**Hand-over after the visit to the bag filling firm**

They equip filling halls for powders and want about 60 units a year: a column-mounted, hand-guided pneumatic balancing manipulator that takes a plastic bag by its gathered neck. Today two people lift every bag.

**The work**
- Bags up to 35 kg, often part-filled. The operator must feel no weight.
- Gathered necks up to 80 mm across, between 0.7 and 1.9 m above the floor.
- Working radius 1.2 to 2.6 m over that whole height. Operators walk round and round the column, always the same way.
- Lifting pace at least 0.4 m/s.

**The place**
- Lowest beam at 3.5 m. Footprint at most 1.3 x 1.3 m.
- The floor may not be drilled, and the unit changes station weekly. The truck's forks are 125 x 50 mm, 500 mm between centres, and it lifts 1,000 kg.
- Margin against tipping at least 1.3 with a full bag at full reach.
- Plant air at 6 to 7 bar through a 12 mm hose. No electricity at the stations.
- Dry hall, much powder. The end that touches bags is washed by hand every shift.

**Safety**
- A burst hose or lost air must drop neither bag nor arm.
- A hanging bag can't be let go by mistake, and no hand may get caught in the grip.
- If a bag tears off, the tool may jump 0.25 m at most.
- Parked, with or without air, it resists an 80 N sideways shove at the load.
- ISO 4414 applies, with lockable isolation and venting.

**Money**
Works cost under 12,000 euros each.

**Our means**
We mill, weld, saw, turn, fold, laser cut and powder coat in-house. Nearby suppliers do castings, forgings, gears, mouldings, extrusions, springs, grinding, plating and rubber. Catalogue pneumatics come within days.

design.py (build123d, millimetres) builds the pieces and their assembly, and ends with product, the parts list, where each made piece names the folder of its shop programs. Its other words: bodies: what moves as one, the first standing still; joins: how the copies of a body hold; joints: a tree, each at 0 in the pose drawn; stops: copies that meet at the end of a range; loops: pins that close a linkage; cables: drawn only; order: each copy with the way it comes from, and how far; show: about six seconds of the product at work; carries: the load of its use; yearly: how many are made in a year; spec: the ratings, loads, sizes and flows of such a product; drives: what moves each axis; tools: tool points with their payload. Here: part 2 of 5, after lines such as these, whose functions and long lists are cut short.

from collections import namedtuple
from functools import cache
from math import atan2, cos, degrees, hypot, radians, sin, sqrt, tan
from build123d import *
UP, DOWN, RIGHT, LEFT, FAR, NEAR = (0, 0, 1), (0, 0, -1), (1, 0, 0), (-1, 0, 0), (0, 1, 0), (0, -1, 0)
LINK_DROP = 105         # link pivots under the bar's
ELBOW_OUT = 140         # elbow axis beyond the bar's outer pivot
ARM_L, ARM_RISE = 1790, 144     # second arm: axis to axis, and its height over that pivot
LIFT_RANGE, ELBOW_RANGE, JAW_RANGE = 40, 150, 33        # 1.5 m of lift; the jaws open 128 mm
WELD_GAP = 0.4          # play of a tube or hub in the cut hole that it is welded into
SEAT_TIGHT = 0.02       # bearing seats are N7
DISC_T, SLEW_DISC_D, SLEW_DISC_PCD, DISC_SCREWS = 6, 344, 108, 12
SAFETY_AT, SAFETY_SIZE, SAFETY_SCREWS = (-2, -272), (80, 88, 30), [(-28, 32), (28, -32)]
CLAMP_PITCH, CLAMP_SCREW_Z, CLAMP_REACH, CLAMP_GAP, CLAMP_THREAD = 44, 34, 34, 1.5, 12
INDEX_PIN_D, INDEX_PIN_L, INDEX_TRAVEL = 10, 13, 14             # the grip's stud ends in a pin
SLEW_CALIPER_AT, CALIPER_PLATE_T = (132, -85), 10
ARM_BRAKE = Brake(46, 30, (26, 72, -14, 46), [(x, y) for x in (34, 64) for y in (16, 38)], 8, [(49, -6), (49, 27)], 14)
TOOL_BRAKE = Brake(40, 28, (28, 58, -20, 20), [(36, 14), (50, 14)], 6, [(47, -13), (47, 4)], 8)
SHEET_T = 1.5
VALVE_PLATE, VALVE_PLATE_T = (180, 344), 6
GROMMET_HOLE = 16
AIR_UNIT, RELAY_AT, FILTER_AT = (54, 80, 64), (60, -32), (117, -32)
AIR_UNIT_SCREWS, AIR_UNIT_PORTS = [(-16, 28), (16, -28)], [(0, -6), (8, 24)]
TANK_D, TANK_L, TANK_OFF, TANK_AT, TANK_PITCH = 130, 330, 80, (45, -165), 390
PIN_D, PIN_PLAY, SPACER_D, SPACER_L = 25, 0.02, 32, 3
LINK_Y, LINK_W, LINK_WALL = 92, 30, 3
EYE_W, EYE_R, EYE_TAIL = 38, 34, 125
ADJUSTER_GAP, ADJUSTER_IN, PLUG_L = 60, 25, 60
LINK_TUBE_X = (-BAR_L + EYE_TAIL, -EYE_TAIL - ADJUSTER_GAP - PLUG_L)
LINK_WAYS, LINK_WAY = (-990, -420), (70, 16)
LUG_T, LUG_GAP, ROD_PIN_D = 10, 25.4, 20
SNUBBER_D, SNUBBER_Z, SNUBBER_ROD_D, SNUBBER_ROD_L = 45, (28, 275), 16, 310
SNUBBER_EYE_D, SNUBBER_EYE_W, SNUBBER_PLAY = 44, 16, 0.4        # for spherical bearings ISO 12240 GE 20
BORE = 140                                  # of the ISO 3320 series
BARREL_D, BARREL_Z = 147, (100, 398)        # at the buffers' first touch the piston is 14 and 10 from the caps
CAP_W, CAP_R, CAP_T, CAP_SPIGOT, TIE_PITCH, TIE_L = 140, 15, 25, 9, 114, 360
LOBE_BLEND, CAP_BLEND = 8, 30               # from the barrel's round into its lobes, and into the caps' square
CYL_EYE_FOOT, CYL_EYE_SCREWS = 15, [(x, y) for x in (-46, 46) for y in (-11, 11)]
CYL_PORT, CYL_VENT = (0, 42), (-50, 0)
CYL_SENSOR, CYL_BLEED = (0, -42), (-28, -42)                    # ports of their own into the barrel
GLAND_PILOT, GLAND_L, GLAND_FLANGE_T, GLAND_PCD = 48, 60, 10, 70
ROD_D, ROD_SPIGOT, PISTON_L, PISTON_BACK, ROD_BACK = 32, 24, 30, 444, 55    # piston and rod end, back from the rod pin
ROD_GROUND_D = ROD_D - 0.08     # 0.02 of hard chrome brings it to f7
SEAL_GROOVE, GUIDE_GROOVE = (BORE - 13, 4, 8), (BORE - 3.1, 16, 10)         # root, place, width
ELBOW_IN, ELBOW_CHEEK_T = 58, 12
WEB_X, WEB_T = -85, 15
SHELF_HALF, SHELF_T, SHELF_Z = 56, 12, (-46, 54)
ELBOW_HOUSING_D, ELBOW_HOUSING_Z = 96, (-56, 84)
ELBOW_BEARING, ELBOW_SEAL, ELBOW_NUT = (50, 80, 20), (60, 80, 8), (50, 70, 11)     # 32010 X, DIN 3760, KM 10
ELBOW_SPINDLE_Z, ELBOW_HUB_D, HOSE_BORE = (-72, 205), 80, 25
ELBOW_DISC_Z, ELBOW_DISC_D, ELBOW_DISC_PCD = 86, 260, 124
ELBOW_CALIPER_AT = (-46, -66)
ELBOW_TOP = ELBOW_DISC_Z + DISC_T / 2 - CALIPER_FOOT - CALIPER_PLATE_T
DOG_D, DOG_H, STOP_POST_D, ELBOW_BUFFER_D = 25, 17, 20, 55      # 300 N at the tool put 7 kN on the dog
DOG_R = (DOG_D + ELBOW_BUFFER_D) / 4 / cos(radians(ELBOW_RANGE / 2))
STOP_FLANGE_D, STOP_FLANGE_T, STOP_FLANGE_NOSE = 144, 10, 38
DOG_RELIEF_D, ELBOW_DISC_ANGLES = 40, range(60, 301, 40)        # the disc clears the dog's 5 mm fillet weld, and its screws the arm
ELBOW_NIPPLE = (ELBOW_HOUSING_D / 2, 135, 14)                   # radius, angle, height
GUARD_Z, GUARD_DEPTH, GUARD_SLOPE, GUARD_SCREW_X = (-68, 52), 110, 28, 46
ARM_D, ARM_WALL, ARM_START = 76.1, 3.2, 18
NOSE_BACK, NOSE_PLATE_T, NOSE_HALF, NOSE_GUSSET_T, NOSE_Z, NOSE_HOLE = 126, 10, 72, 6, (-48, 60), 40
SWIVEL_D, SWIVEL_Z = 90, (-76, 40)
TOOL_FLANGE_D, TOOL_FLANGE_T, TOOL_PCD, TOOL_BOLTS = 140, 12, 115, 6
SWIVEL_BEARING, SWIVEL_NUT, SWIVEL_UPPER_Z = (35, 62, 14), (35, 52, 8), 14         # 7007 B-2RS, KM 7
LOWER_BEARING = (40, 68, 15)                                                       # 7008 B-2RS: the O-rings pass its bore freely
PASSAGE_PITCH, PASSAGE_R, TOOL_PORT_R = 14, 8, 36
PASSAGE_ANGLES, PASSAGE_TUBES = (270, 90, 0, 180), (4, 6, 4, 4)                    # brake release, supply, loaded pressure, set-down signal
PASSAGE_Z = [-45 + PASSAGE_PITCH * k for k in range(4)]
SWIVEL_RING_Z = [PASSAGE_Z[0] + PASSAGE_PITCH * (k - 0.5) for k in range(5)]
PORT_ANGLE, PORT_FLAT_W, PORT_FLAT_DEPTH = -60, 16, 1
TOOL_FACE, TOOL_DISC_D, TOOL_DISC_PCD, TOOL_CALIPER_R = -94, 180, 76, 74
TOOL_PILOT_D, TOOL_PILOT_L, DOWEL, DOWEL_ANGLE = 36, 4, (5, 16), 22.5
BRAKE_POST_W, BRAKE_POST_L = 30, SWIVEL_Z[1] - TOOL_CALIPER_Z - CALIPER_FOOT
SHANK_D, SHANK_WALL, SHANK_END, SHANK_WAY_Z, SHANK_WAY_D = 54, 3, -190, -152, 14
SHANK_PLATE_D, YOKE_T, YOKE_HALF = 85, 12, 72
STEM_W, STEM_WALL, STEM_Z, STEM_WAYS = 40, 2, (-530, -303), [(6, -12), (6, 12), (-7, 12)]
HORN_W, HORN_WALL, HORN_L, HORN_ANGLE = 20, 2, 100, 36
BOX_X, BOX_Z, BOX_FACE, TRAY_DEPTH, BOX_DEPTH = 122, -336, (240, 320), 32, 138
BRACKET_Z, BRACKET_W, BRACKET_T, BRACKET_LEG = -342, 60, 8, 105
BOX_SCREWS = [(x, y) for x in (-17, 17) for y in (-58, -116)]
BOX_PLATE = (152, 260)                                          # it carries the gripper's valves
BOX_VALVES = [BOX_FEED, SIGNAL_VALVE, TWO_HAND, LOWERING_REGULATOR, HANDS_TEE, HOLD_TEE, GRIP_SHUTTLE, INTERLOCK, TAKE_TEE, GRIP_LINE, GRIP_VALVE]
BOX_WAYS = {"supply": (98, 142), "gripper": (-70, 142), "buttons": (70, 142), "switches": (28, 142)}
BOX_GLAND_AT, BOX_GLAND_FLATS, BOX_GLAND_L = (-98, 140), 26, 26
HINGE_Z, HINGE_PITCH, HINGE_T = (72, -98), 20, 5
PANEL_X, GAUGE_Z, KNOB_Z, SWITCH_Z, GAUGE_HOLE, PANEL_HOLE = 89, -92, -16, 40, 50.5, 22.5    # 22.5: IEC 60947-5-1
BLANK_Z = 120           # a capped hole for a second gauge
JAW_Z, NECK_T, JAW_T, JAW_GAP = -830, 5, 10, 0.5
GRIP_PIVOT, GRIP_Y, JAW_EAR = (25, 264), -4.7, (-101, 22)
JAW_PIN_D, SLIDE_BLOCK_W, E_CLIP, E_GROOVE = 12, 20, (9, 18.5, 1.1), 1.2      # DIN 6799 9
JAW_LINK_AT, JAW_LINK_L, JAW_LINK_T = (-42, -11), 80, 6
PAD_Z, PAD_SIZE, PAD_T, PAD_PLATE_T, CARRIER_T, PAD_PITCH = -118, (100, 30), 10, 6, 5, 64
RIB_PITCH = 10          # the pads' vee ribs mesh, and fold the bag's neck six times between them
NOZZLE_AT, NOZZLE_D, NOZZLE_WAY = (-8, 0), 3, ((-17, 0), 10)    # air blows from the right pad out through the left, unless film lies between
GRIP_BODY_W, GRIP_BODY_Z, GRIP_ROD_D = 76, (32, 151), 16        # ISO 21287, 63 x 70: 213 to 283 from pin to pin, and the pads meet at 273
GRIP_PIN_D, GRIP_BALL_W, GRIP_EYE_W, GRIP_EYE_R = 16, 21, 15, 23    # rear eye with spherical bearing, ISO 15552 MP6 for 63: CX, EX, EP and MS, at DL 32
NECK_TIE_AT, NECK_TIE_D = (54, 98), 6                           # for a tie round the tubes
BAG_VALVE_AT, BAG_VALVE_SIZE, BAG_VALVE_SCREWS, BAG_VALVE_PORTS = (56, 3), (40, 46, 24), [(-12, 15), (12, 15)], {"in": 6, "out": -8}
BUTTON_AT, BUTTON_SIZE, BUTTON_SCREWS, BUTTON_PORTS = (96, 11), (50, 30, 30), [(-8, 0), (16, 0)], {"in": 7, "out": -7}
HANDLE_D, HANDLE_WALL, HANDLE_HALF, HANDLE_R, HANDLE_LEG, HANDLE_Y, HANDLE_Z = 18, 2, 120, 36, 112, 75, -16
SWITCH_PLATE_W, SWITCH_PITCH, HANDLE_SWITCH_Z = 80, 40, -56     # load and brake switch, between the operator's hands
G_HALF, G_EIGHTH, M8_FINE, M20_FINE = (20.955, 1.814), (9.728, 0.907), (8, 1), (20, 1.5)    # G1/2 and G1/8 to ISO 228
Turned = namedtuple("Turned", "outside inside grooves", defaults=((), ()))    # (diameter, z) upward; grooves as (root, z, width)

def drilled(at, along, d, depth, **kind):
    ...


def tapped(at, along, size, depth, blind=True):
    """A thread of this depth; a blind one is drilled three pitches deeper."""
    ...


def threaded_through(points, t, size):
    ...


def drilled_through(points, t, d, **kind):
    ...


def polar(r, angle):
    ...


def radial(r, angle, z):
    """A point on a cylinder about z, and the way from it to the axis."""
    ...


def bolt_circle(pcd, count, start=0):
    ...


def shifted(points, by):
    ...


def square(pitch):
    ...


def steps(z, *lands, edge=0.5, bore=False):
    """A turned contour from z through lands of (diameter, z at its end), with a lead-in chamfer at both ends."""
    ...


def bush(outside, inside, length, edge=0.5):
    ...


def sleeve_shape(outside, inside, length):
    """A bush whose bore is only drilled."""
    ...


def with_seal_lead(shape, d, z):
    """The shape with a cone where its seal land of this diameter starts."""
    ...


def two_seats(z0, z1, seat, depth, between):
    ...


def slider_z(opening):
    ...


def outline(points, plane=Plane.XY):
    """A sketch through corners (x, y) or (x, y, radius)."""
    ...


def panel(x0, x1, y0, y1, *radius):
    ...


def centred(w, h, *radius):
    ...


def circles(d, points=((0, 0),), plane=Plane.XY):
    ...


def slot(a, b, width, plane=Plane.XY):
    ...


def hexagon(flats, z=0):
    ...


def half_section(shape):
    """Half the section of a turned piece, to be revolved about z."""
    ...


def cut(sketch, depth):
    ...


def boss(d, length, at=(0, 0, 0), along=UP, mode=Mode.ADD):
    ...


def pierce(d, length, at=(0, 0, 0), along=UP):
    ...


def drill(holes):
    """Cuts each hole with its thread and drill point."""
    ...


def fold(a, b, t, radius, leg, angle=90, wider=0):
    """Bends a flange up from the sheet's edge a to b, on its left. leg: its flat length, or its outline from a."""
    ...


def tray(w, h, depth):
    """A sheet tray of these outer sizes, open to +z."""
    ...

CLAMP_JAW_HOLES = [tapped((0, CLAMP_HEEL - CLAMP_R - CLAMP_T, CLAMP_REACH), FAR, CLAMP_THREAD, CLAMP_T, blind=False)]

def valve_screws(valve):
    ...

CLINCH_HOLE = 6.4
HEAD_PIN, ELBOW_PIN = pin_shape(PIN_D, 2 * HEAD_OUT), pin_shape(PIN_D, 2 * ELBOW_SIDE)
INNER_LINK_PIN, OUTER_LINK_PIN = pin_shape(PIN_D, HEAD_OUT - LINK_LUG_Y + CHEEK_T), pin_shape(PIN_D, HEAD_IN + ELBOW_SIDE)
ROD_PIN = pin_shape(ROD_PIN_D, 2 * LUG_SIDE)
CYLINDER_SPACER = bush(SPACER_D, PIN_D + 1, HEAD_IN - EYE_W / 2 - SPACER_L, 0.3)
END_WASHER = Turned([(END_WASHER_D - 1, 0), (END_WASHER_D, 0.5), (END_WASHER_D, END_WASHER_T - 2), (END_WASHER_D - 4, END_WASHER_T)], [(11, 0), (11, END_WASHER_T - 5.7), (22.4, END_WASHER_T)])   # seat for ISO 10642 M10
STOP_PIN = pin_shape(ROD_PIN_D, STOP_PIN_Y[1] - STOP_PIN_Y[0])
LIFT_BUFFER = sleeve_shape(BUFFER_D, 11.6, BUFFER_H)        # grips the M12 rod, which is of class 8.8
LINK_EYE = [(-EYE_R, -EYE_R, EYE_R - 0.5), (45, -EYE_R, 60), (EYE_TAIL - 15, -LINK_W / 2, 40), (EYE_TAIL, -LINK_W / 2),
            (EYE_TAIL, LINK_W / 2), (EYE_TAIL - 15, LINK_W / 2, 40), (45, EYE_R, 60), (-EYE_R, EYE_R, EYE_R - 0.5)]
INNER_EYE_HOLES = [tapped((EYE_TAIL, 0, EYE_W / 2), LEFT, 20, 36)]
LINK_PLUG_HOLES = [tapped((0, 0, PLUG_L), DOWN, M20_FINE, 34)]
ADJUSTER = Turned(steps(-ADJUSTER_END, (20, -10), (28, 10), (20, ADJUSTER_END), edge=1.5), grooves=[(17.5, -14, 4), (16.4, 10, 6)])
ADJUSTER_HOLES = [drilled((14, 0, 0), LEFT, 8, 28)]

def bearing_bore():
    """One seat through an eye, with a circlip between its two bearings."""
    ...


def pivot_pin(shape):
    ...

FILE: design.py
def make_elbow_pin():
    return pivot_pin(ELBOW_PIN)


def make_inner_link_pin():
    return pivot_pin(INNER_LINK_PIN)


def make_outer_link_pin():
    return pivot_pin(OUTER_LINK_PIN)


def make_rod_pin():
    return pivot_pin(ROD_PIN)


def make_stop_pin():
    return pivot_pin(STOP_PIN)


def make_cylinder_spacer():
    with BuildPart() as spacer:
        revolve(half_section(CYLINDER_SPACER), Axis.Z)
    return spacer.part


@cache
def make_end_washer():
    with BuildPart() as washer:
        revolve(half_section(END_WASHER), Axis.Z)
    return washer.part


def make_outer_eye():
    with BuildPart() as eye:
        extrude(outline(LINK_EYE), EYE_W, UP)
        revolve(bearing_bore(), Axis.Z, mode=Mode.SUBTRACT)
    return eye.part


def make_inner_eye():
    with BuildPart() as eye:
        add(make_outer_eye())
        drill(INNER_EYE_HOLES)
    return eye.part


def make_link_tube():
    """Along z. The tool's hose bundle enters by one slot and leaves by the other."""
    (start, end), (length, width) = LINK_TUBE_X, LINK_WAY
    with BuildPart() as tube:
        extrude(centred(LINK_W, LINK_W, 1.5 * LINK_WALL), end - start, UP)
        cut(centred(LINK_W - 2 * LINK_WALL, LINK_W - 2 * LINK_WALL, 0.5 * LINK_WALL), end - start)
        for x, way in zip(LINK_WAYS, (NEAR, FAR)):
            extrude(slot((0, x - start - (length - width) / 2), (0, x - start + (length - width) / 2), width, Plane.XZ), LINK_W, way, mode=Mode.SUBTRACT)
    return tube.part


def make_link_plug():
    with BuildPart() as plug:
        extrude(centred(LINK_W, LINK_W), PLUG_L, UP)
        drill(LINK_PLUG_HOLES)
    return plug.part


def make_drift_adjuster():
    """A differential screw: one turn changes the link by 1 mm, which sets the elbow axis plumb"""
    with BuildPart() as adjuster:
        revolve(half_section(ADJUSTER), Axis.Z)
        drill(ADJUSTER_HOLES)
    return adjuster.part


@cache
def make_lift_buffer():
    with BuildPart() as buffer:
        revolve(half_section(LIFT_BUFFER), Axis.Z)
    return buffer.part


# ================================================================ lift cylinder
CAP_BLANK_D = 188
CAP_CONTOUR = [(BORE - 2, -CAP_SPIGOT), (BORE - 0.1, 1.5 - CAP_SPIGOT), (BORE - 0.1, 0), (CAP_BLANK_D, 0), (CAP_BLANK_D, CAP_T)]
CAP_GROOVE = (BORE - 5, -6, 4)     # O-ring 135 x 3
REAR_CAP = Turned(CAP_CONTOUR, grooves=[CAP_GROOVE])
FRONT_CAP = Turned(CAP_CONTOUR, steps(-CAP_SPIGOT, (GLAND_PILOT, CAP_T), bore=True), [CAP_GROOVE])
GLAND_CIRCLE = bolt_circle(GLAND_PCD, 4, 45)
REAR_CAP_HOLES = threaded_through(square(TIE_PITCH), CAP_T, 12) + [tapped((x, y, CAP_T), DOWN, 8, 18) for x, y in CYL_EYE_SCREWS] + [
    tapped((x, -y, CAP_T), DOWN, size, depth)._replace(depth=CAP_T + CAP_SPIGOT, blind=False)
    for (x, y), size, depth in ((CYL_PORT, G_HALF, 18), (CYL_SENSOR, G_EIGHTH, 10), (CYL_BLEED, M8_FINE, 10))]
FRONT_CAP_HOLES = drilled_through(square(TIE_PITCH), CAP_T, 13) + [tapped((x, y, CAP_T), DOWN, 6, 13) for x, y in GLAND_CIRCLE] + [
    tapped((*CYL_VENT, CAP_T), DOWN, G_EIGHTH, 10)._replace(depth=CAP_T + CAP_SPIGOT, blind=False)]
CAP_BACK = BARREL_Z[0] - CAP_T
CYLINDER_EYE = [(-36, -36, 35.5), (36, -36, 35.5), (36, 10, 30), (28, 35, 30), (28, CAP_BACK - CYL_EYE_FOOT, 9), (56, CAP_BACK - CYL_EYE_FOOT), (56, CAP_BACK),
                (-56, CAP_BACK), (-56, CAP_BACK - CYL_EYE_FOOT), (-28, CAP_BACK - CYL_EYE_FOOT, 9), (-28, 35, 30), (-36, 10, 30)]
CYLINDER_EYE_HOLES = [drilled((x, CAP_BACK, EYE_W / 2 + y), NEAR, 9, CYL_EYE_FOOT) for x, y in CYL_EYE_SCREWS]
ROD_BUSH, ROD_SEAL = (ROD_D, 36, 40), (ROD_D, 42, 10)
GLAND = Turned(steps(-15, (GLAND_PILOT - 0.05, 0), (84, GLAND_FLANGE_T), (56, GLAND_L), edge=1),
               steps(-15, (ROD_D + 1, GLAND_L - ROD_SEAL[2] - ROD_BUSH[2]), (ROD_BUSH[1], GLAND_L - ROD_SEAL[2]), (ROD_SEAL[1], GLAND_L), bore=True))
GLAND_HOLES = [drilled((x, y, 0), UP, 6.6, GLAND_FLANGE_T) for x, y in GLAND_CIRCLE]
PISTON_WEB = (13, 20)
PISTON = Turned(steps(0, (BORE - 0.8, PISTON_L), edge=1), steps(0, (20, PISTON_WEB[0]), (13, PISTON_WEB[1]), (ROD_SPIGOT, PISTON_L), edge=1, bore=True), [SEAL_GROOVE, GUIDE_GROOVE])
ROD_GROOVE = (21, 23.5, 2.8)      # O-ring 21 x 2
PISTON_ROD = Turned(steps(PISTON_WEB[1], (ROD_SPIGOT - 0.04, PISTON_L), (ROD_GROUND_D, PISTON_BACK - ROD_BACK), edge=1), grooves=[ROD_GROOVE])
PISTON_ROD_BORES = [tapped((0, 0, PISTON_WEB[1]), UP, 12, 27), tapped((0, 0, PISTON_BACK - ROD_BACK), DOWN, M20_FINE, 30)]


def make_cylinder_barrel():
    """An extruded section with four lobes for the tie rods, honed."""
    with BuildPart() as barrel:
        with BuildSketch() as section:
            Circle(BARREL_D / 2)
            for angle in (45, 135):
                SlotCenterToCenter(TIE_PITCH * sqrt(2), 22, rotation=angle)
            fillet([v for v in section.vertices() if abs(hypot(v.X, v.Y) - BARREL_D / 2) < 0.01 and abs(v.Y) > 1], LOBE_BLEND)
            Circle(BORE / 2, mode=Mode.SUBTRACT)
            with Locations(*square(TIE_PITCH)):
                Circle(6.5, mode=Mode.SUBTRACT)
        extrude(amount=BARREL_Z[1] - BARREL_Z[0])
        chamfer([e for e in barrel.edges().filter_by(GeomType.CIRCLE) if abs(e.radius - BORE / 2) < 0.01], 1)       # leads the seals in
    return barrel.part


def cap_outline():
    """A square that passes the link's eye; the middle of each side swells to cover the barrel's end"""
    with BuildSketch() as sketch:
        RectangleRounded(CAP_W, CAP_W, CAP_R)
        with Locations(Rot(0, 0, 45)):
            Circle(BARREL_D / 2)
        fillet([v for v in sketch.vertices() if abs(hypot(v.X, v.Y) - BARREL_D / 2) < 0.01], CAP_BLEND)
    return sketch.sketch


def cylinder_cap(shape, holes):
    with BuildPart() as cap:
        revolve(half_section(shape), Axis.Z)
        extrude(cap_outline(), CAP_T, UP, both=True, mode=Mode.INTERSECT)
        drill(holes)
    return cap.part


def make_rear_cap():
    return cylinder_cap(REAR_CAP, REAR_CAP_HOLES)


def make_front_cap():
    return cylinder_cap(FRONT_CAP, FRONT_CAP_HOLES)


def make_cylinder_eye():
    with BuildPart() as eye:
        extrude(outline(CYLINDER_EYE), EYE_W, UP)
        revolve(bearing_bore(), Axis.Z, mode=Mode.SUBTRACT)
        drill(CYLINDER_EYE_HOLES)
    return eye.part


def make_gland():
    with BuildPart() as gland:
        revolve(half_section(GLAND), Axis.Z)
        drill(GLAND_HOLES)
    return gland.part


def make_piston():
    with BuildPart() as piston:
        revolve(half_section(PISTON), Axis.Z)
    return piston.part


def make_piston_rod():
    with BuildPart() as rod:
        revolve(half_section(PISTON_ROD), Axis.Z)
        drill(PISTON_ROD_BORES)
    return rod.part


# ================================================================ elbow
ELBOW_CHEEK_HOLES = drilled_through([(0, 0), (0, -LINK_DROP)], ELBOW_CHEEK_T, PIN_D, reamed=True)
UPPER_SHELF_HOLES = drilled_through([(DOG_R, 0)], SHELF_T, STOP_POST_D + 0.25)
LOWER_SHELF_HOLES = [tapped((GUARD_SCREW_X, side * SHELF_HALF, SHELF_T / 2), (0, -side, 0), 6, 11) for side in (-1, 1)]
ELBOW_HOUSING = Turned(steps(ELBOW_HOUSING_Z[0], (ELBOW_HOUSING_D, ELBOW_HOUSING_Z[1]), edge=1), two_seats(*ELBOW_HOUSING_Z, ELBOW_BEARING[1], ELBOW_BEARING[2] + ELBOW_SEAL[2], 72))
ELBOW_HOUSING_HOLES = [tapped(*radial(*ELBOW_NIPPLE), 6, 8)._replace(depth=14, blind=False)]
ELBOW_THREAD = (ELBOW_NUT[0], 1.5, ELBOW_SPINDLE_Z[0], ELBOW_HOUSING_Z[0])
HUB_UNDER = ELBOW_DISC_Z + DISC_T
ELBOW_SPINDLE = Turned(steps(ELBOW_SPINDLE_Z[0], (ELBOW_BEARING[0], ELBOW_HOUSING_Z[1] - ELBOW_SEAL[2]), (ELBOW_SEAL[0], HUB_UNDER), (ELBOW_HUB_D, ELBOW_SPINDLE_Z[1]), edge=1.5), grooves=[(47.6, ELBOW_HOUSING_Z[0], 4)])
ELBOW_SPINDLE = with_seal_lead(ELBOW_SPINDLE, ELBOW_SEAL[0], ELBOW_HOUSING_Z[1] - ELBOW_SEAL[2])
ELBOW_DISC_CIRCLE = [polar(ELBOW_DISC_PCD / 2, angle) for angle in ELBOW_DISC_ANGLES]      # their friction holds twice the brake's torque
ELBOW_SPINDLE_BORES = [drilled((0, 0, ELBOW_SPINDLE_Z[0]), UP, HOSE_BORE, ARM_RISE + 14 - ELBOW_SPINDLE_Z[0], blind=True)]
ELBOW_SPINDLE_HOLES = [drilled((ELBOW_HUB_D / 2, 0, ARM_RISE), LEFT, HOSE_BORE - 1, ELBOW_HUB_D / 2)]
ELBOW_SEAL_RING = with_seal_lead(bush(ELBOW_SEAL[0], ELBOW_BEARING[0] + 0.1, ELBOW_SEAL[2] + 2, 0.3), ELBOW_SEAL[0], 0)
ELBOW_DISC_HOLES = threaded_through(ELBOW_DISC_CIRCLE, DISC_T, 6)
STOP_FLANGE_HOLES = drilled_through([(DOG_R, 0)], STOP_FLANGE_T, DOG_D + 0.25) + drilled_through(ELBOW_DISC_CIRCLE, STOP_FLANGE_T, 6.6)
ELBOW_BUFFER = sleeve_shape(ELBOW_BUFFER_D, STOP_POST_D - 0.5, DOG_H)
STOP_DOG = Turned(steps(-DOG_H, (DOG_D, DISC_T + STOP_FLANGE_T), edge=1))


def make_elbow_cheek():
    front, low = WEB_X + WEB_T / 2, -LINK_DROP - 28
    with BuildPart() as cheek:
        extrude(outline([(front, -64, 10), (-14, low, 28), (32, low, 28), (32, ELBOW_TOP, 12), (front, ELBOW_TOP)]), ELBOW_CHEEK_T, UP)
        cut(slot((-32, -34), (-6, -54), 28), ELBOW_CHEEK_T)
        drill(ELBOW_CHEEK_HOLES)
    return cheek.part


def make_caliper_seat():
    x0, x1, _, y1 = ARM_BRAKE.foot
    with BuildPart() as seat:
        extrude(panel(x0 - 4, x1 + 4, ELBOW_CALIPER_AT[1] + ELBOW_IN, y1 + 4, 3), CALIPER_PLATE_T, UP)
        cut(circles(9, ARM_BRAKE.screws), CALIPER_PLATE_T)
    return seat.part


def make_elbow_web():
    with BuildPart() as web:
        extrude(panel(-ELBOW_IN, ELBOW_IN, SHELF_Z[0] - 12, SHELF_Z[1]), WEB_T, UP)
    return web.part


def shelf(reach, holes, tongue=()):
    with BuildPart() as plate:
        extrude(outline([(-SHELF_HALF, -SHELF_HALF, 16), (reach, -SHELF_HALF), *tongue, (reach, SHELF_HALF), (-SHELF_HALF, SHELF_HALF, 16)]), SHELF_T, UP)
        pierce(ELBOW_HOUSING_D + WELD_GAP, SHELF_T)
        drill(holes)
    return plate.part


def make_upper_shelf():
    return shelf(ELBOW_OUT + WEB_X + WEB_T + 2, UPPER_SHELF_HOLES, [(DOG_R + 18, -26, 10), (DOG_R + 18, 26, 10)])


def make_lower_shelf():
    return shelf(ELBOW_OUT + WEB_X, LOWER_SHELF_HOLES)


def make_elbow_housing():
    with BuildPart() as housing:
        revolve(half_section(ELBOW_HOUSING), Axis.Z)
        drill(ELBOW_HOUSING_HOLES)
    return housing.part


def make_elbow_spindle():
    with BuildPart() as spindle:
        revolve(half_section(ELBOW_SPINDLE), Axis.Z)
        drill(ELBOW_SPINDLE_BORES + ELBOW_SPINDLE_HOLES)
    return spindle.part


def make_elbow_seal_ring():
    with BuildPart() as ring:
        revolve(half_section(ELBOW_SEAL_RING), Axis.Z)
    return ring.part


def make_elbow_disc():
    with BuildPart() as disc:
        boss(ELBOW_DISC_D, DISC_T)
        pierce(ELBOW_SEAL[0] + 0.6, DISC_T)
        pierce(DOG_RELIEF_D, DISC_T, (DOG_R, 0, 0))
        drill(ELBOW_DISC_HOLES)
    return disc.part


def make_stop_flange():
    """It takes the end stop's blow. It is welded to the spindle from above, over the three quarters that the arm leaves open, and its
    underside is then faced for the brake disc. The dog is welded all round from below, before the disc goes on"""
    big, small = STOP_FLANGE_D / 2, STOP_FLANGE_NOSE / 2
    c = (big - small) / DOG_R
    s = sqrt(1 - c**2)
    with BuildPart() as flange:
        with BuildSketch():
            Circle(big)
            with Locations((DOG_R, 0)):
                Circle(small)
            Polygon((big * c, -big * s), (DOG_R + small * c, -small * s), (DOG_R + small * c, small * s), (big * c, big * s), align=None)
        extrude(amount=STOP_FLANGE_T)
        pierce(ELBOW_HUB_D + WELD_GAP, STOP_FLANGE_T)
        drill(STOP_FLANGE_HOLES)
    return flange.part


def make_stop_dog():
    with BuildPart() as dog:
        revolve(half_section(STOP_DOG), Axis.Z)
    return dog.part


def make_stop_post():
    with BuildPart() as post:
        boss(STOP_POST_D, SHELF_T + DOG_H)
    return post.part


def make_elbow_buffer():
    with BuildPart() as buffer:
        revolve(half_section(ELBOW_BUFFER), Axis.Z)
    return buffer.part


def make_elbow_guard():
    radius, (low, high) = 8, GUARD_Z
    x, leg, tall = SHELF_HALF - radius, GUARD_DEPTH - radius, high - low
    drop = GUARD_DEPTH * tan(radians(GUARD_SLOPE)) + 4
    with BuildPart() as guard:
        extrude(panel(-x, x, low, high), SHEET_T, UP)
        fold((-x, low), (-x, high), SHEET_T, radius, [(-8, 0), (tall, 0), (tall, leg), (-drop, leg, 2)])
        fold((x, high), (x, low), SHEET_T, radius, [(0, 0), (tall + 8, 0), (tall + drop, leg, 2), (0, leg)])
        fold((x, low), (-x, low), SHEET_T, radius, 120, 90 - GUARD_SLOPE, wider=radius - 0.5)
        pierce(6.6, 4 * SHELF_HALF, (-2 * SHELF_HALF, SHELF_Z[0] + SHELF_T / 2, SHEET_T + SHELF_HALF + GUARD_SCREW_X), RIGHT)
    return guard.part


# ================================================================ second arm and swivel
NOSE_X = NOSE_PLATE_T - NOSE_BACK
TOOL_CIRCLE = bolt_circle(TOOL_PCD, TOOL_BOLTS)
BRAKE_POST_SCREWS = [(0, TOOL_CALIPER_R + x) for x, _ in TOOL_BRAKE.screws]
BRAKE_POST_Y = sum(y for _, y in BRAKE_POST_SCREWS) / 2
NOSE_TOP_HOLES = threaded_through(TOOL_CIRCLE, TOOL_FLANGE_T, 10) + drilled_through(BRAKE_POST_SCREWS, TOOL_FLANGE_T, 6.6)
BRAKE_POST_HOLES = [hole for _, y in BRAKE_POST_SCREWS for hole in (drilled((0, y - BRAKE_POST_Y, BRAKE_POST_L), DOWN, 10, BRAKE_POST_L - 30, blind=True), drilled((0, y - BRAKE_POST_Y, 0), UP, 6.6, 30))]
SWIVEL_LAND_D, SWIVEL_ROOT_D, SWIVEL_LOWER_TOP = SWIVEL_BEARING[0] + 0.2, 31, SWIVEL_Z[0] + LOWER_BEARING[2]
# Each port opens into a ramped groove, so that no O-ring crosses a drilled edge
PORT_RELIEFS = [[(SWIVEL_LAND_D, z - 4.5), (SWIVEL_LAND_D + 2, z - 2.5), (SWIVEL_LAND_D + 2, z + 2.5), (SWIVEL_LAND_D, z + 4.5)] for z in PASSAGE_Z]
SWIVEL_BORE = steps(SWIVEL_Z[0], (LOWER_BEARING[1] - SEAT_TIGHT, SWIVEL_LOWER_TOP), (60, SWIVEL_LOWER_TOP + 2), (SWIVEL_LAND_D, SWIVEL_UPPER_Z - 2),
                    (54, SWIVEL_UPPER_Z), (SWIVEL_BEARING[1] - SEAT_TIGHT, SWIVEL_Z[1]), edge=1, bore=True)
RING_LEAD = [(SWIVEL_LAND_D + 2.8, SWIVEL_LOWER_TOP + 2), (SWIVEL_LAND_D, SWIVEL_LOWER_TOP + 6)]
SWIVEL_HOUSING = Turned(steps(SWIVEL_Z[0], (SWIVEL_D, SWIVEL_Z[1] - TOOL_FLANGE_T), (TOOL_FLANGE_D, SWIVEL_Z[1]), edge=1), SWIVEL_BORE[:5] + RING_LEAD + SWIVEL_BORE[6:])
SWIVEL_PORTS, PORT_FLAT_R = [(0, z) for z in PASSAGE_Z] + [(90, PASSAGE_Z[0])], SWIVEL_D / 2 - PORT_FLAT_DEPTH       # the last feeds the swivel's brake
SWIVEL_HOUSING_HOLES = [drilled((x, y, SWIVEL_Z[1]), DOWN, 11, TOOL_FLANGE_T) for x, y in TOOL_CIRCLE] + [
    hole for a, z in SWIVEL_PORTS for hole in (tapped(*radial(PORT_FLAT_R, a, z), M8_FINE, 9), drilled(*radial(PORT_FLAT_R, a, z), 4.2, 27))]
SWIVEL_NUT_Z = SWIVEL_UPPER_Z + SWIVEL_BEARING[2]
SWIVEL_HOUSING_HOLES += [drilled(*radial(TOOL_FLANGE_D / 2, 30, SWIVEL_NUT_Z + SWIVEL_NUT[2] / 2), 5, 40)]     # for the lock screw's key
SWIVEL_THREAD = (SWIVEL_NUT[0], 1.5, SWIVEL_NUT_Z + 12, SWIVEL_NUT_Z + 1)
SPINDLE_END, SPINDLE_FLANGE_T, CROSS_WAY_Z = TOOL_FACE - TOOL_PILOT_L, SWIVEL_Z[0] - 2 - TOOL_FACE, TOOL_FACE + 11

SWIVEL_SPINDLE = Turned(steps(SPINDLE_END, (TOOL_PILOT_D - 0.05, TOOL_FACE), (SWIVEL_D, TOOL_FACE + SPINDLE_FLANGE_T), (47, SWIVEL_Z[0]), (LOWER_BEARING[0], SWIVEL_LOWER_TOP + 1), edge=1)
                        + [(SWIVEL_BEARING[0], SWIVEL_LOWER_TOP + 1), (SWIVEL_BEARING[0], SWIVEL_THREAD[2] - 1), (SWIVEL_BEARING[0] - 2, SWIVEL_THREAD[2])],
                        grooves=[(SWIVEL_ROOT_D, z - 1.7, 3.4) for z in SWIVEL_RING_Z] + [(SWIVEL_ROOT_D, z - 2.5, 5) for z in PASSAGE_Z] + [(32.6, SWIVEL_THREAD[3] - 3, 3)])
TOOL_DISC_CIRCLE, DOWEL_AT = bolt_circle(TOOL_DISC_PCD, 4, 45), polar(TOOL_DISC_PCD / 2, DOWEL_ANGLE)
PASSAGES, TOOL_PORTS = [[polar(r, a) for a in PASSAGE_ANGLES] for r in (PASSAGE_R, TOOL_PORT_R)]
SWIVEL_SPINDLE_HOLES = [tapped((x, y, TOOL_FACE), UP, 8, SPINDLE_FLANGE_T, blind=False) for x, y in TOOL_DISC_CIRCLE] + [
    drilled((*DOWEL_AT, TOOL_FACE), UP, DOWEL[0], SPINDLE_FLANGE_T, reamed=True)] + [
    hole for a, z, passage, outlet in zip(PASSAGE_ANGLES, PASSAGE_Z, PASSAGES, TOOL_PORTS) for hole in (
        tapped((*passage, SPINDLE_END), UP, 8, 10)._replace(depth=z - SPINDLE_END), drilled(*radial(SWIVEL_ROOT_D / 2, a, z), 4.2, SWIVEL_ROOT_D / 2 - PASSAGE_R + 1, blind=True),
        tapped(*radial(SWIVEL_D / 2, a, CROSS_WAY_Z), 5, 5.3)._replace(depth=SWIVEL_D / 2 - PASSAGE_R), tapped((*outlet, TOOL_FACE), UP, M8_FINE, 8.5)._replace(depth=12))]


def make_arm_tube():
    with BuildPart() as tube:
        boss(ARM_D, ARM_L - NOSE_BACK - ARM_START, (ARM_START, 0, 0), RIGHT)
        pierce(ARM_D - 2 * ARM_WALL, ARM_L, along=RIGHT)
        pierce(ELBOW_HUB_D, 2 * ARM_D, (0, 0, -ARM_D))
    return tube.part


def make_nose_plate():
    half = NOSE_HALF + NOSE_GUSSET_T
    with BuildPart() as plate:
        extrude(panel(-half, half, *NOSE_Z, 2), NOSE_PLATE_T, UP)
        pierce(NOSE_HOLE, NOSE_PLATE_T)
    return plate.part


def make_nose_gusset():
    with BuildPart() as gusset:
        extrude(outline([(NOSE_X, NOSE_Z[0] + 2), (NOSE_X + 8, NOSE_Z[0] + 2), (-68, 14, 120), (-20, SWIVEL_Z[1] - 2), (-20, NOSE_Z[1] - 2, 6), (NOSE_X, NOSE_Z[1] - 2)]), NOSE_GUSSET_T, UP)
    return gusset.part


def make_nose_top():
    ear = BRAKE_POST_Y + 20
    with BuildPart() as top:
        extrude(outline([(NOSE_X, -NOSE_HALF), (NOSE_HALF, -NOSE_HALF, 70), (NOSE_HALF, 30, 60), (18, ear, 10), (-18, ear, 10), (-18, NOSE_HALF), (NOSE_X, NOSE_HALF)]), TOOL_FLANGE_T, UP)
        pierce(40, TOOL_FLANGE_T)
        drill(NOSE_TOP_HOLES)
    return top.part


def make_brake_post():
    with BuildPart() as post:
        extrude(centred(BRAKE_POST_W, BRAKE_POST_W), BRAKE_POST_L, UP)
        drill(BRAKE_POST_HOLES)
    return post.part


def make_swivel_housing():
    """Bearing housing and the standing half of a four-way air distributor. Its fittings seal on milled flats."""
    with BuildPart() as housing:
        revolve(half_section(SWIVEL_HOUSING), Axis.Z)
        for relief in PORT_RELIEFS:
            revolve(half_section(Turned(relief)), Axis.Z, mode=Mode.SUBTRACT)
        extrude(slot((0, PASSAGE_Z[0]), (0, PASSAGE_Z[-1]), PORT_FLAT_W, Plane.YZ.offset(PORT_FLAT_R)), 2 * PORT_FLAT_DEPTH, RIGHT, mode=Mode.SUBTRACT)
        pierce(PORT_FLAT_W, 2 * PORT_FLAT_DEPTH, (0, PORT_FLAT_R, PASSAGE_Z[0]), FAR)
        drill(SWIVEL_HOUSING_HOLES)
    return housing.part


def make_swivel_spindle():
    """Four air grooves lie between five O-rings; plugged drillings lead from each to a port outside the tool's shank."""
    with BuildPart() as spindle:
        revolve(half_section(SWIVEL_SPINDLE), Axis.Z)
        drill(SWIVEL_SPINDLE_HOLES)
    return spindle.part


# ================================================================ tool frame
SHANK_L = TOOL_FACE - DISC_T - SHANK_END
SHANK_HOLES = [drilled(*radial(SHANK_D / 2, a, SHANK_WAY_Z - SHANK_END), SHANK_WAY_D, SHANK_WALL + 2) for a in (0, 180)]
TOOL_DISC_HOLES = drilled_through([(0, 0)], DISC_T, TOOL_PILOT_D) + drilled_through([DOWEL_AT], DISC_T, DOWEL[0] + 0.1)
NECK = [(-26, 330, 3), (-26, 296, 3), (8, 292, 8), (8, 247, 16), (54, 247, 12), (49, 180, 150), (18, 66, 60), (18, 26, 18), (-26, 26, 24),
        (-26, -100, 14), (34, -100, 20), (42, -36, 20), (88, -10, 12), (88, 274, 10), (24, 330, 5)]       # under 100 MPa when gripping at 7 bar
NECK_HOLES = drilled_through([(0, 0)], NECK_T, JAW_PIN_D, reamed=True) + drilled_through([GRIP_PIVOT], NECK_T, GRIP_PIN_D, reamed=True) + threaded_through(
    shifted(BAG_VALVE_SCREWS, BAG_VALVE_AT), NECK_T, 4)
BUTTON_PLATE_HOLES = threaded_through(BUTTON_SCREWS, NECK_T, 4)
HANDLE_SWITCH_AT = [(side * SWITCH_PITCH / 2, HANDLE_SWITCH_Z) for side in (-1, 1)]
BRACKET_R = 12
BOX_BRACKET_HOLES = threaded_through(BOX_SCREWS, BRACKET_T, 6)
BOX_VALVE_SCREWS = [p for valve in BOX_VALVES for p in shifted(valve_screws(valve), valve.at)]
BOX_PLATE_HOLES = threaded_through(BOX_VALVE_SCREWS, VALVE_PLATE_T, 4)
BOX_FASTENERS = [(-1, HINGE_Z[0]), (-1, HINGE_Z[1]), (1, 0)]       # side and height of two hinges and the catch


def make_tool_disc():
    with BuildPart() as disc:
        boss(TOOL_DISC_D, DISC_T)
        cut(circles(9, TOOL_DISC_CIRCLE), DISC_T)
        cut(circles(13, TOOL_PORTS), DISC_T)
        drill(TOOL_DISC_HOLES)
    return disc.part


def make_shank():
    with BuildPart() as shank:
        boss(SHANK_D, SHANK_L)
        pierce(SHANK_D - 2 * SHANK_WALL, SHANK_L)
        drill(SHANK_HOLES)
    return shank.part


def make_shank_plate():
    with BuildPart() as plate:
        boss(SHANK_PLATE_D, YOKE_T)
        for x, y in TOOL_DISC_CIRCLE:       # a straight driver passes to the tool screws
            cut(slot((x, y), (2 * x, 2 * y), 15), YOKE_T)
    return plate.part


def make_yoke():
    """From the stem's top; its tongue stands in the stem."""
    half, tongue, top = STEM_W / 2, STEM_W / 2 - STEM_WALL - WELD_GAP / 2, SHANK_END - YOKE_T - STEM_Z[1]
    side = [(tongue, -30), (tongue, 0), (half, 0), (YOKE_HALF, (YOKE_HALF - half) / tan(radians(HORN_ANGLE))), (YOKE_HALF, top - 8, 4), (SHANK_PLATE_D / 2, top)]
    with BuildPart() as yoke:
        extrude(outline(side + [(-x, *rest) for x, *rest in side[::-1]]), YOKE_T, UP)
    return yoke.part


def make_horn():
    """A square tube along the yoke's edge, mitred against the stem."""
    run = HORN_W / tan(radians(HORN_ANGLE))
    with BuildPart() as horn:
        extrude(centred(HORN_W, HORN_W, 1.5 * HORN_WALL), HORN_L, UP, both=True)
        extrude(centred(HORN_W - 2 * HORN_WALL, HORN_W - 2 * HORN_WALL, 0.5 * HORN_WALL), HORN_L, UP, both=True, mode=Mode.SUBTRACT)
        split(bisect_by=Plane((-HORN_W / 2, 0, 0), z_dir=(run, 0, HORN_W)))
    return horn.part


def make_stem():
    with BuildPart() as stem:
        extrude(centred(STEM_W, STEM_W, 2 * STEM_WALL), STEM_Z[1] - STEM_Z[0], UP)
        cut(centred(STEM_W - 2 * STEM_WALL, STEM_W - 2 * STEM_WALL, STEM_WALL), STEM_Z[1] - STEM_Z[0])
    return stem.part


def make_neck_plate():
    half = SLIDE_BLOCK_W / 2 + 0.2
    with BuildPart() as neck:
        extrude(outline(NECK), NECK_T, UP)
        cut(panel(-half, half, slider_z(0) - half - 2, slider_z(JAW_RANGE) + half + 2, 1.5), NECK_T)
        cut(circles(NECK_TIE_D, [NECK_TIE_AT]), NECK_T)
        drill(NECK_HOLES)
    return neck.part


def make_handle_lug():
    with BuildPart() as lug:
        extrude(panel(STEM_W / 2 + NECK_T, HANDLE_Y, HANDLE_Z - 16, HANDLE_Z + 16), NECK_T, UP)
        cut(circles(HANDLE_D + WELD_GAP, [(HANDLE_Y, HANDLE_Z)]), NECK_T)
    return lug.part


def make_button_plate():
    """From the button valve's middle, down to the handle that it is welded to"""
    w, h, _ = BUTTON_SIZE
    with BuildPart() as plate:
        extrude(outline([(-w / 2 - 15, HANDLE_Z - BUTTON_AT[1] - 6, 3), (-8, HANDLE_Z - BUTTON_AT[1] - 6, 3), (w / 2, -h / 2, 3), (w / 2, h / 2, 3), (-w / 2, h / 2, 3)]), NECK_T, UP)
        drill(BUTTON_PLATE_HOLES)
    return plate.part


def make_switch_plate():
    """Welded to the handle, on the operator's side"""
    with BuildPart() as plate:
        extrude(panel(-SWITCH_PLATE_W / 2, SWITCH_PLATE_W / 2, HANDLE_SWITCH_Z - 20, HANDLE_Z + 6, 6), NECK_T, UP)
        cut(circles(PANEL_HOLE, HANDLE_SWITCH_AT), NECK_T)
    return plate.part


def make_handle():
    with BuildPart() as handle:
        with BuildLine():
            FilletPolyline((-HANDLE_HALF, -HANDLE_LEG), (-HANDLE_HALF, 0), (HANDLE_HALF, 0), (HANDLE_HALF, -HANDLE_LEG), radius=HANDLE_R)
        with BuildSketch(Plane((-HANDLE_HALF, -HANDLE_LEG, 0), z_dir=FAR)):
            Circle(HANDLE_D / 2)
            Circle(HANDLE_D / 2 - HANDLE_WALL, mode=Mode.SUBTRACT)
        sweep()
    return handle.part


def make_box_bracket():
    top, half = BRACKET_Z - BOX_Z - BRACKET_T - BRACKET_R, BRACKET_W / 2
    with BuildPart() as bracket:
        extrude(outline([(-half, top - BRACKET_LEG, 6), (half, top - BRACKET_LEG, 6), (half, top), (-half, top)]), BRACKET_T, UP)
        fold((-half, top), (half, top), BRACKET_T, BRACKET_R, BOX_X - STEM_W / 2 - BRACKET_T - BRACKET_R)
        drill(BOX_BRACKET_HOLES)
    return bracket.part


def make_box_tray():
    with BuildPart() as box:
        tray(*BOX_FACE, TRAY_DEPTH)
        cut(circles(6.6, BOX_SCREWS), SHEET_T)
        cut(circles(GROMMET_HOLE, BOX_WAYS.values()), SHEET_T)
        cut(circles(M20_FINE[0] + 0.5, [BOX_GLAND_AT]), SHEET_T)
        for side, y in BOX_FASTENERS:
            pierce(CLINCH_HOLE, SHEET_T, (side * BOX_FACE[0] / 2, y, TRAY_DEPTH - HINGE_PITCH / 2), (-side, 0, 0))
    return box.part


def make_box_cover():
    """Its +x wall is the operator's panel."""
    depth = BOX_DEPTH - TRAY_DEPTH
    with BuildPart() as cover:
        tray(*BOX_FACE, depth)
        for side, y in BOX_FASTENERS:
            pierce(CLINCH_HOLE, SHEET_T, (-side * BOX_FACE[0] / 2, y, depth - HINGE_PITCH / 2), (side, 0, 0))
        for d, y in ((GAUGE_HOLE, GAUGE_Z), (PANEL_HOLE, KNOB_Z), (PANEL_HOLE, SWITCH_Z), (GAUGE_HOLE, BLANK_Z)):
            pierce(d, SHEET_T, (BOX_FACE[0] / 2, y, BOX_DEPTH - PANEL_X), LEFT)
    return cover.part


def make_box_plate():
    with BuildPart() as plate:
        extrude(centred(*BOX_PLATE, 6), VALVE_PLATE_T, UP)
        cut(circles(6.6, BOX_SCREWS), VALVE_PLATE_T)
        drill(BOX_PLATE_HOLES)
    return plate.part


# ================================================================ jaws
PAD_X = RIB_PITCH / 4 - PAD_T
FINGER_X = PAD_X - PAD_PLATE_T - CARRIER_T
JAW = [(19, -20, 18), (19, 20, 18), (-22, 18, 20), (-50, 2, 30), (-86, 0, 8), (-86, 36, 14), (-116, 36, 14), (-112, PAD_Z - 12, 14),
       (FINGER_X, PAD_Z - 10), (FINGER_X, PAD_Z + 10), (-84, PAD_Z + 10, 8), (-82, -28, 8)]
JAW_BUSH, LINK_BUSH = (JAW_PIN_D, 14, JAW_T), (JAW_PIN_D, 14, JAW_LINK_T)
JAW_HOLES = drilled_through([(0, 0), JAW_EAR], JAW_T, JAW_BUSH[1], reamed=True) + drilled_through([JAW_LINK_AT], JAW_T, JAW_PIN_D, reamed=True)
JAW_LINK_HOLES = drilled_through([(0, 0), (JAW_LINK_L, 0)], JAW_LINK_T, LINK_BUSH[1], reamed=True)
PAD_SCREWS = [(side * PAD_PITCH / 2, 0) for side in (-1, 1)]
PAD_PLATE_HOLES = threaded_through([*PAD_SCREWS, NOZZLE_AT], PAD_PLATE_T, 5)
PAD_GROOVES = [RIB_PITCH * (k - 0.25) for k in range(-1, 3)]
JAW_SPACER_L = STEM_W / 2 - JAW_T - JAW_GAP - 0.2
JAW_SPACER = sleeve_shape(22, JAW_PIN_D + 0.2, JAW_SPACER_L)
EYE_FLOAT = 0.5         # each side of the grip cylinder's eye, for the scatter of the welded neck
EYE_WASHER, EYE_SPACER = [sleeve_shape(24, GRIP_PIN_D + 0.25, (STEM_W - GRIP_BALL_W) / 2 - side * GRIP_Y - EYE_FLOAT) for side in (-1, 1)]
NECK_SIDE = STEM_W / 2 + NECK_T
LINK_FACE = JAW_GAP + JAW_LINK_T + 0.3
LINK_STUD = Turned(steps(-JAW_GAP - JAW_T, (JAW_PIN_D, LINK_FACE + 3.7)), grooves=[(E_CLIP[0], LINK_FACE, E_GROOVE)])
SLIDE_PIN = Turned(steps(-NECK_SIDE - 4, (JAW_PIN_D, NECK_SIDE + 4)), grooves=[(E_CLIP[0], z, E_GROOVE) for z in (-NECK_SIDE - 0.3 - E_GROOVE, NECK_SIDE + 0.3)])
SLIDE_BLOCK_L = NECK_SIDE - LINK_FACE
SLIDE_BLOCK_HOLES = drilled_through([(0, 0)], SLIDE_BLOCK_L, JAW_PIN_D - 0.1)       # pressed on, behind a clip


def make_jaw():
    with BuildPart() as jaw:
        extrude(outline(JAW), JAW_T, UP)
        drill(JAW_HOLES)
    return jaw.part


def make_pad_carrier():
    with BuildPart() as carrier:
        extrude(centred(*PAD_SIZE, 8), CARRIER_T, UP)
        cut(circles(5.5, PAD_SCREWS), CARRIER_T)
        cut(slot(NOZZLE_AT, *NOZZLE_WAY), CARRIER_T)        # for the nozzle's fitting, or its air on the way out
    return carrier.part


def make_pad_plate():
    with BuildPart() as plate:
        extrude(centred(*PAD_SIZE, 8), PAD_PLATE_T, UP)
        drill(PAD_PLATE_HOLES)
    return plate.part


def make_jaw_pad():
    with BuildPart() as pad:
        extrude(centred(*PAD_SIZE, 8), PAD_T, UP)
        cut(circles(NOZZLE_D, [NOZZLE_AT]), PAD_T)
        for y in PAD_GROOVES:
            vee = [(y, PAD_T - RIB_PITCH / 2), (y + RIB_PITCH, PAD_T + RIB_PITCH / 2), (y - RIB_PITCH, PAD_T + RIB_PITCH / 2)]
            extrude(outline(vee, Plane.YZ), PAD_SIZE[0], RIGHT, both=True, mode=Mode.SUBTRACT)
    return pad.part


def make_jaw_link():
    with BuildPart() as link:
        with BuildSketch() as dog_bone:
            with Locations((0, 0), (JAW_LINK_L, 0)):
                Circle(12)
            Rectangle(JAW_LINK_L, 10, align=(Align.MIN, Align.CENTER))
            fillet([v for v in dog_bone.vertices() if abs(v.Y) > 1], 12)
        extrude(amount=JAW_LINK_T)
        drill(JAW_LINK_HOLES)
    return link.part


def make_jaw_spacer():
    with BuildPart() as spacer:
        revolve(half_section(JAW_SPACER), Axis.Z)
    return spacer.part


def make_eye_washer():
    with BuildPart() as washer:
        revolve(half_section(EYE_WASHER), Axis.Z)
    return washer.part


def make_eye_spacer():
    with BuildPart() as spacer:
        revolve(half_section(EYE_SPACER), Axis.Z)
    return spacer.part


def make_link_stud():
    with BuildPart() as stud:
        revolve(half_section(LINK_STUD), Axis.Z)
    return stud.part


def make_slide_block():
    with BuildPart() as block:
        extrude(centred(SLIDE_BLOCK_W, SLIDE_BLOCK_W), SLIDE_BLOCK_L, UP)
        drill(SLIDE_BLOCK_HOLES)
    return block.part


def make_slide_pin():
    """Joins both links; its two blocks run in the neck plates' slots, so that the jaws move alike."""
    with BuildPart() as pin:
        revolve(half_section(SLIDE_PIN), Axis.Z)
    return pin.part


# ================================================================ standard parts
HEX_FLATS = {10: 16, 12: 18, 16: 24, 20: 30}
CAP_HEADS, BUTTON_HEADS = {4: 7, 5: 8.5, 6: 10, 8: 13, 10: 16, 12: 18}, {5: 9.5, 6: 10.5}


def shank_contour(d, length):
    return [(0.85 * d, -length), (d, 0.6 - length), (d, 0)]


def socket_screw(contour, flats, depth):
    with BuildPart() as screw:
        revolve(half_section(Turned(contour)), Axis.Z)
        cut(hexagon(flats, contour[-1][1] - depth), depth)
    return screw.part


@cache
def make_cap_screw(d, length):
    return socket_screw(shank_contour(d, length) + [(CAP_HEADS[d], 0), (CAP_HEADS[d], 0.9 * d), (0.9 * CAP_HEADS[d], d)], 0.8 * d, 0.55 * d)


@cache
def make_button_screw(d, length):
    head = BUTTON_HEADS[d]
    return socket_screw(shank_contour(d, length) + [(head, 0), (head, 0.1 * d), (0.8 * head, 0.38 * d), (0.5 * head, 0.55 * d)], 0.6 * d, 0.33 * d)


@cache
def make_sunk_screw(d, length):
    return socket_screw(shank_contour(d, length)[:2] + [(d, -0.62 * d), (2.24 * d, 0)], 0.6 * d, 0.44 * d)


@cache
def make_set_screw(d, length):
    return socket_screw(shank_contour(d, length), 0.5 * d, 0.4 * d)


@cache
def make_shoulder_screw(d, length, thread, thread_length):
    return socket_screw(steps(-length - thread_length, (thread, -length), (d - 0.03, 0), (1.5 * d, 0.7 * d)), 0.5 * d, 0.4 * d)


@cache
def make_hex_bolt(d, length):
    with BuildPart() as bolt:
        revolve(half_section(Turned(shank_contour(d, length))), Axis.Z)
        extrude(hexagon(HEX_FLATS[d]), 0.625 * d)
    return bolt.part


@cache
def make_nut(d, height):
    with BuildPart() as nut:
        extrude(hexagon(HEX_FLATS[d]), height)
        pierce(d, height)
    return nut.part


def make_dome_nut():
    with BuildPart() as nut:
        extrude(hexagon(10), 4.8)
        boss(9.5, 12)
        fillet(nut.edges().sort_by(Axis.Z)[-1], 4.5)
        pierce(6, 7.2)
    return nut.part


def make_dowel(d, length):
    with BuildPart() as dowel:
        revolve(half_section(Turned(steps(0, (d, length)))), Axis.Z)
    return dowel.part


@cache
def make_threaded_rod(d, length):
    with BuildPart() as rod:
        revolve(half_section(Turned(steps(-length, (d, 0)))), Axis.Z)
    return rod.part


@cache
def make_ring(bore, outside, width):
    """A washer, seal, plain bush or ring nut."""
    with BuildPart() as ring:
        boss(outside, width)
        pierce(bore, width)
    return ring.part


@cache
def make_o_ring(bore, cord):
    with BuildPart() as ring:
        Torus((bore + cord) / 2, cord / 2)
    return ring.part


@cache
def make_clinch_nut():
    with BuildPart() as nut:
        boss(8.7, 2)
        boss(CLINCH_HOLE, 0.9, along=DOWN)
        Hole(2.5)
    return nut.part


@cache
def make_circlip(bore, outside, width, gap):
    with BuildPart() as clip:
        add(make_ring(bore, outside, width))
        cut(panel(0, outside, -gap / 2, gap / 2), width)
    return clip.part


def make_bush(bore, outside, width):
    """A wrapped bush, with its running play and its oversize for an H7 hole."""
    return make_ring(bore + 0.06, outside + 0.05, width)


def make_ball_ring(bore, outside, width, outer):
    track = (bore + outside) / 2
    with BuildPart() as ring:
        add(make_ring(track + 5, outside, width) if outer else make_ring(bore, track - 5, width))
        with Locations((0, 0, width / 2)):
            Torus(track / 2, 4.02 if outer else 4, mode=Mode.SUBTRACT if outer else Mode.ADD)
    return ring.part


def raceway(bore, outside, width, play=0):
    return [(bore + 0.45 * (outside - bore) + play, 0), (bore + 0.8 * (outside - bore) + play, width)]


def make_cone(bore, outside, width):
    """Inner ring and rollers of a tapered roller bearing, wide end up."""
    race = raceway(bore, outside, width - 1)
    with BuildPart() as cone:
        revolve(half_section(Turned(race + [(bore + 4.5, width - 1), (bore + 4.5, width)], [(bore, 0), (bore, width)])), Axis.Z)
    return cone.part


def make_cup(bore, outside, width):
    race = raceway(bore, outside, width - 1, 0.04)
    with BuildPart() as cup:
        revolve(half_section(Turned([(outside, 0), (outside, width)], race + [(race[1][0], width)])), Axis.Z)
    return cup.part


def lock_hole(bore, outside, width):
    """For the set screw that locks a shaft nut once the bearings' preload is set"""
    return tapped((*polar(outside / 2, 45), width / 2), (*polar(-1, 45), 0), 5, (outside - bore) / 2 + 1, blind=False)


def make_locknut(bore, outside, width):
    with BuildPart() as nut:
        revolve(half_section(Turned(steps(0, (outside, width), edge=1.5), [(bore, 0), (bore, width)])), Axis.Z)
        with PolarLocations(outside / 2, 4):
            Box(5, 6, 2 * width, mode=Mode.SUBTRACT)
        drill([lock_hole(bore, outside, width)])
    return nut.part


# ================================================================ bought units
ELBOW_OUTLET, SMALL_OUTLET, STRAIGHT_L, UNION_L = (30, 0, 32), (16, 0, 14), 14, 84
CLAMP_STUD = INDEX_TRAVEL - CLAMP_JAW_HOLES[0].at[1] - DISC_T - 2 * CLAMP_GAP
ROD_END_L, KNOB_STEM, FUSE_L, LOCK_PILOT = 78, 36, 40, (24, 0, 45)
CHECK_VALVE_PORTS, BANJO_PORTS = {"in": (-14, 0, 14), "pilot": (14, 0, 24)}, {"pilot": (-16, 0, 24), "in": (-16, 0, 40)}
SENSOR_PORTS, NOZZLE_L = {"in": (21, 0, 27), "out": (21, 0, 39)}, 16


def air_port(at, along, size=G_HALF):
    return tapped(at, along, size, 14 if size == G_HALF else 9, blind=False)


UNION_PORTS, BALL_VALVE_PORTS = [air_port((0, 0, -UNION_L), UP)], [air_port((0, 0, 0), UP)]
FILTER_PORTS = [air_port((AIR_UNIT[0] / 2, 0, AIR_UNIT[2] / 2), LEFT), air_port((*AIR_UNIT_PORTS[0], 0), UP)]           # in, out
RELAY_PORTS = [FILTER_PORTS[1], air_port((-AIR_UNIT[0] / 2, 0, AIR_UNIT[2] / 2), RIGHT), air_port((*AIR_UNIT_PORTS[1], 0), UP, M8_FINE)]      # in, out, pilot
SAFETY_PORTS = [air_port((SAFETY_SIZE[0] / 2, -12, SAFETY_SIZE[2] / 2), LEFT), air_port((0, 0, 0), UP),
                *[air_port((x, -SAFETY_SIZE[1] / 2, z), FAR, M8_FINE) for x, z in ((12, 8), (-12, 22))]]                # in, out, pilot, cylinder pressure
LOCK_PORTS = [air_port((30, 0, 23), LEFT)]
TANK_PORTS = [air_port((0, 0, TANK_L / 2 + 12), DOWN), air_port((0, 0, -TANK_L / 2 - 12), UP), air_port((0, TANK_D / 2 + 8, -60), NEAR, G_EIGHTH)]    # feed, dump, gauge
GRIP_PORTS = [air_port((GRIP_BODY_W / 2, 0, z), LEFT, G_EIGHTH) for z in (GRIP_BODY_Z[0] + 8, GRIP_BODY_Z[1] - 8)]      # shut, open


def make_levelling_foot():
    with BuildPart() as foot:
        revolve(half_section(Turned([(40, 0), (40, 4), (24, 10), (16, 10), (16, 144), (14, 145)])), Axis.Z)
        extrude(hexagon(19, 10), 10)
    return foot.part


def push_in_elbow(thread, thread_length, flats, body, outlet, bore):
    with BuildPart() as elbow:
        boss(thread, thread_length, along=DOWN)
        extrude(hexagon(flats), flats / 3)
        boss(body, outlet[2] + body / 2)
        boss(body - 1, outlet[0], (0, 0, outlet[2]), RIGHT)
        pierce(bore - 1, outlet[2] + thread_length + 1, (0, 0, -thread_length))
        pierce(bore, outlet[0], (0, 0, outlet[2]), RIGHT)
    return elbow.part


@cache
def make_elbow_fitting(tube):
    return push_in_elbow(G_HALF[0], 12, 24, 20, ELBOW_OUTLET, tube)


@cache
def make_small_elbow(tube):
    return push_in_elbow(8, 7, 11, 11, SMALL_OUTLET, tube)


def make_straight_fitting(tube):
    with BuildPart() as fitting:
        revolve(half_section(Turned(steps(-7, (8, 0), (11, STRAIGHT_L)), [(0.7 * tube, -7), (0.7 * tube, 2), (tube, 2), (tube, STRAIGHT_L)])), Axis.Z)
    return fitting.part


def push_in_straight(tube, length):
    """G1/2 to a push-in socket."""
    with BuildPart() as fitting:
        boss(G_HALF[0], 12, along=DOWN)
        extrude(hexagon(24), length - 6)
        boss(tube + 7, length)
        pierce(tube, 14, (0, 0, length), DOWN)
        Hole(4.5)
    return fitting.part


def make_port_fitting(tube):
    return push_in_straight(tube, STRAIGHT_L)


def make_hose_fuse():
    """Its poppet shuts when more air flows toward the hose than a hand-guided lift needs"""
    return push_in_straight(10, FUSE_L)


def make_lock_valve():
    """A banjo valve in the cylinder's own port, with a pilot socket"""
    reach, _, height = LOCK_PORTS[0].at
    with BuildPart() as valve:
        boss(G_HALF[0], 12, along=DOWN)
        extrude(hexagon(32), 8)
        boss(30, 52)
        boss(28, reach, (0, 0, height), RIGHT)
        boss(9, LOCK_PILOT[0], LOCK_PILOT, LEFT)
        pierce(4, 10, LOCK_PILOT, LEFT)
        pierce(10, height + 18, (0, 0, -12))
        pierce(9, reach, (0, 0, height), RIGHT)
        drill(LOCK_PORTS)
    return valve.part


def make_load_sensor():
    """Its diaphragm reads the barrel through its own thread, with no tube or valve between"""
    with BuildPart() as sensor:
        revolve(half_section(Turned(steps(-8, (G_EIGHTH[0], 0), (14, 6), (26, 46), (10, 52)))), Axis.Z)
        extrude(hexagon(17), 6)
        for at in SENSOR_PORTS.values():
            boss(9, at[0], at, LEFT)
            pierce(4, 10, at, LEFT)
    return sensor.part


def snubber_eye():
    boss(SNUBBER_EYE_D, SNUBBER_EYE_W, (0, -SNUBBER_EYE_W / 2, 0), FAR)
    pierce(ROD_PIN_D + PIN_PLAY, SNUBBER_EYE_W, (0, -SNUBBER_EYE_W / 2, 0), FAR)


def make_snubber():
    """Its oil passes freely at hand pace, and always when the arm sinks; a poppet shuts when the arm shoots up"""
    start, end = SNUBBER_Z
    with BuildPart() as snubber:
        revolve(half_section(Turned(steps(18, (14, start), (SNUBBER_D, end), edge=2))), Axis.Z)
        pierce(SNUBBER_ROD_D + 0.1, end - start - 10, (0, 0, end), DOWN)
        snubber_eye()
    return snubber.part


def make_snubber_rod():
    with BuildPart() as rod:
        revolve(half_section(Turned(steps(-SNUBBER_ROD_L, (SNUBBER_ROD_D, -28), (14, -18)))), Axis.Z)
        snubber_eye()
    return rod.part
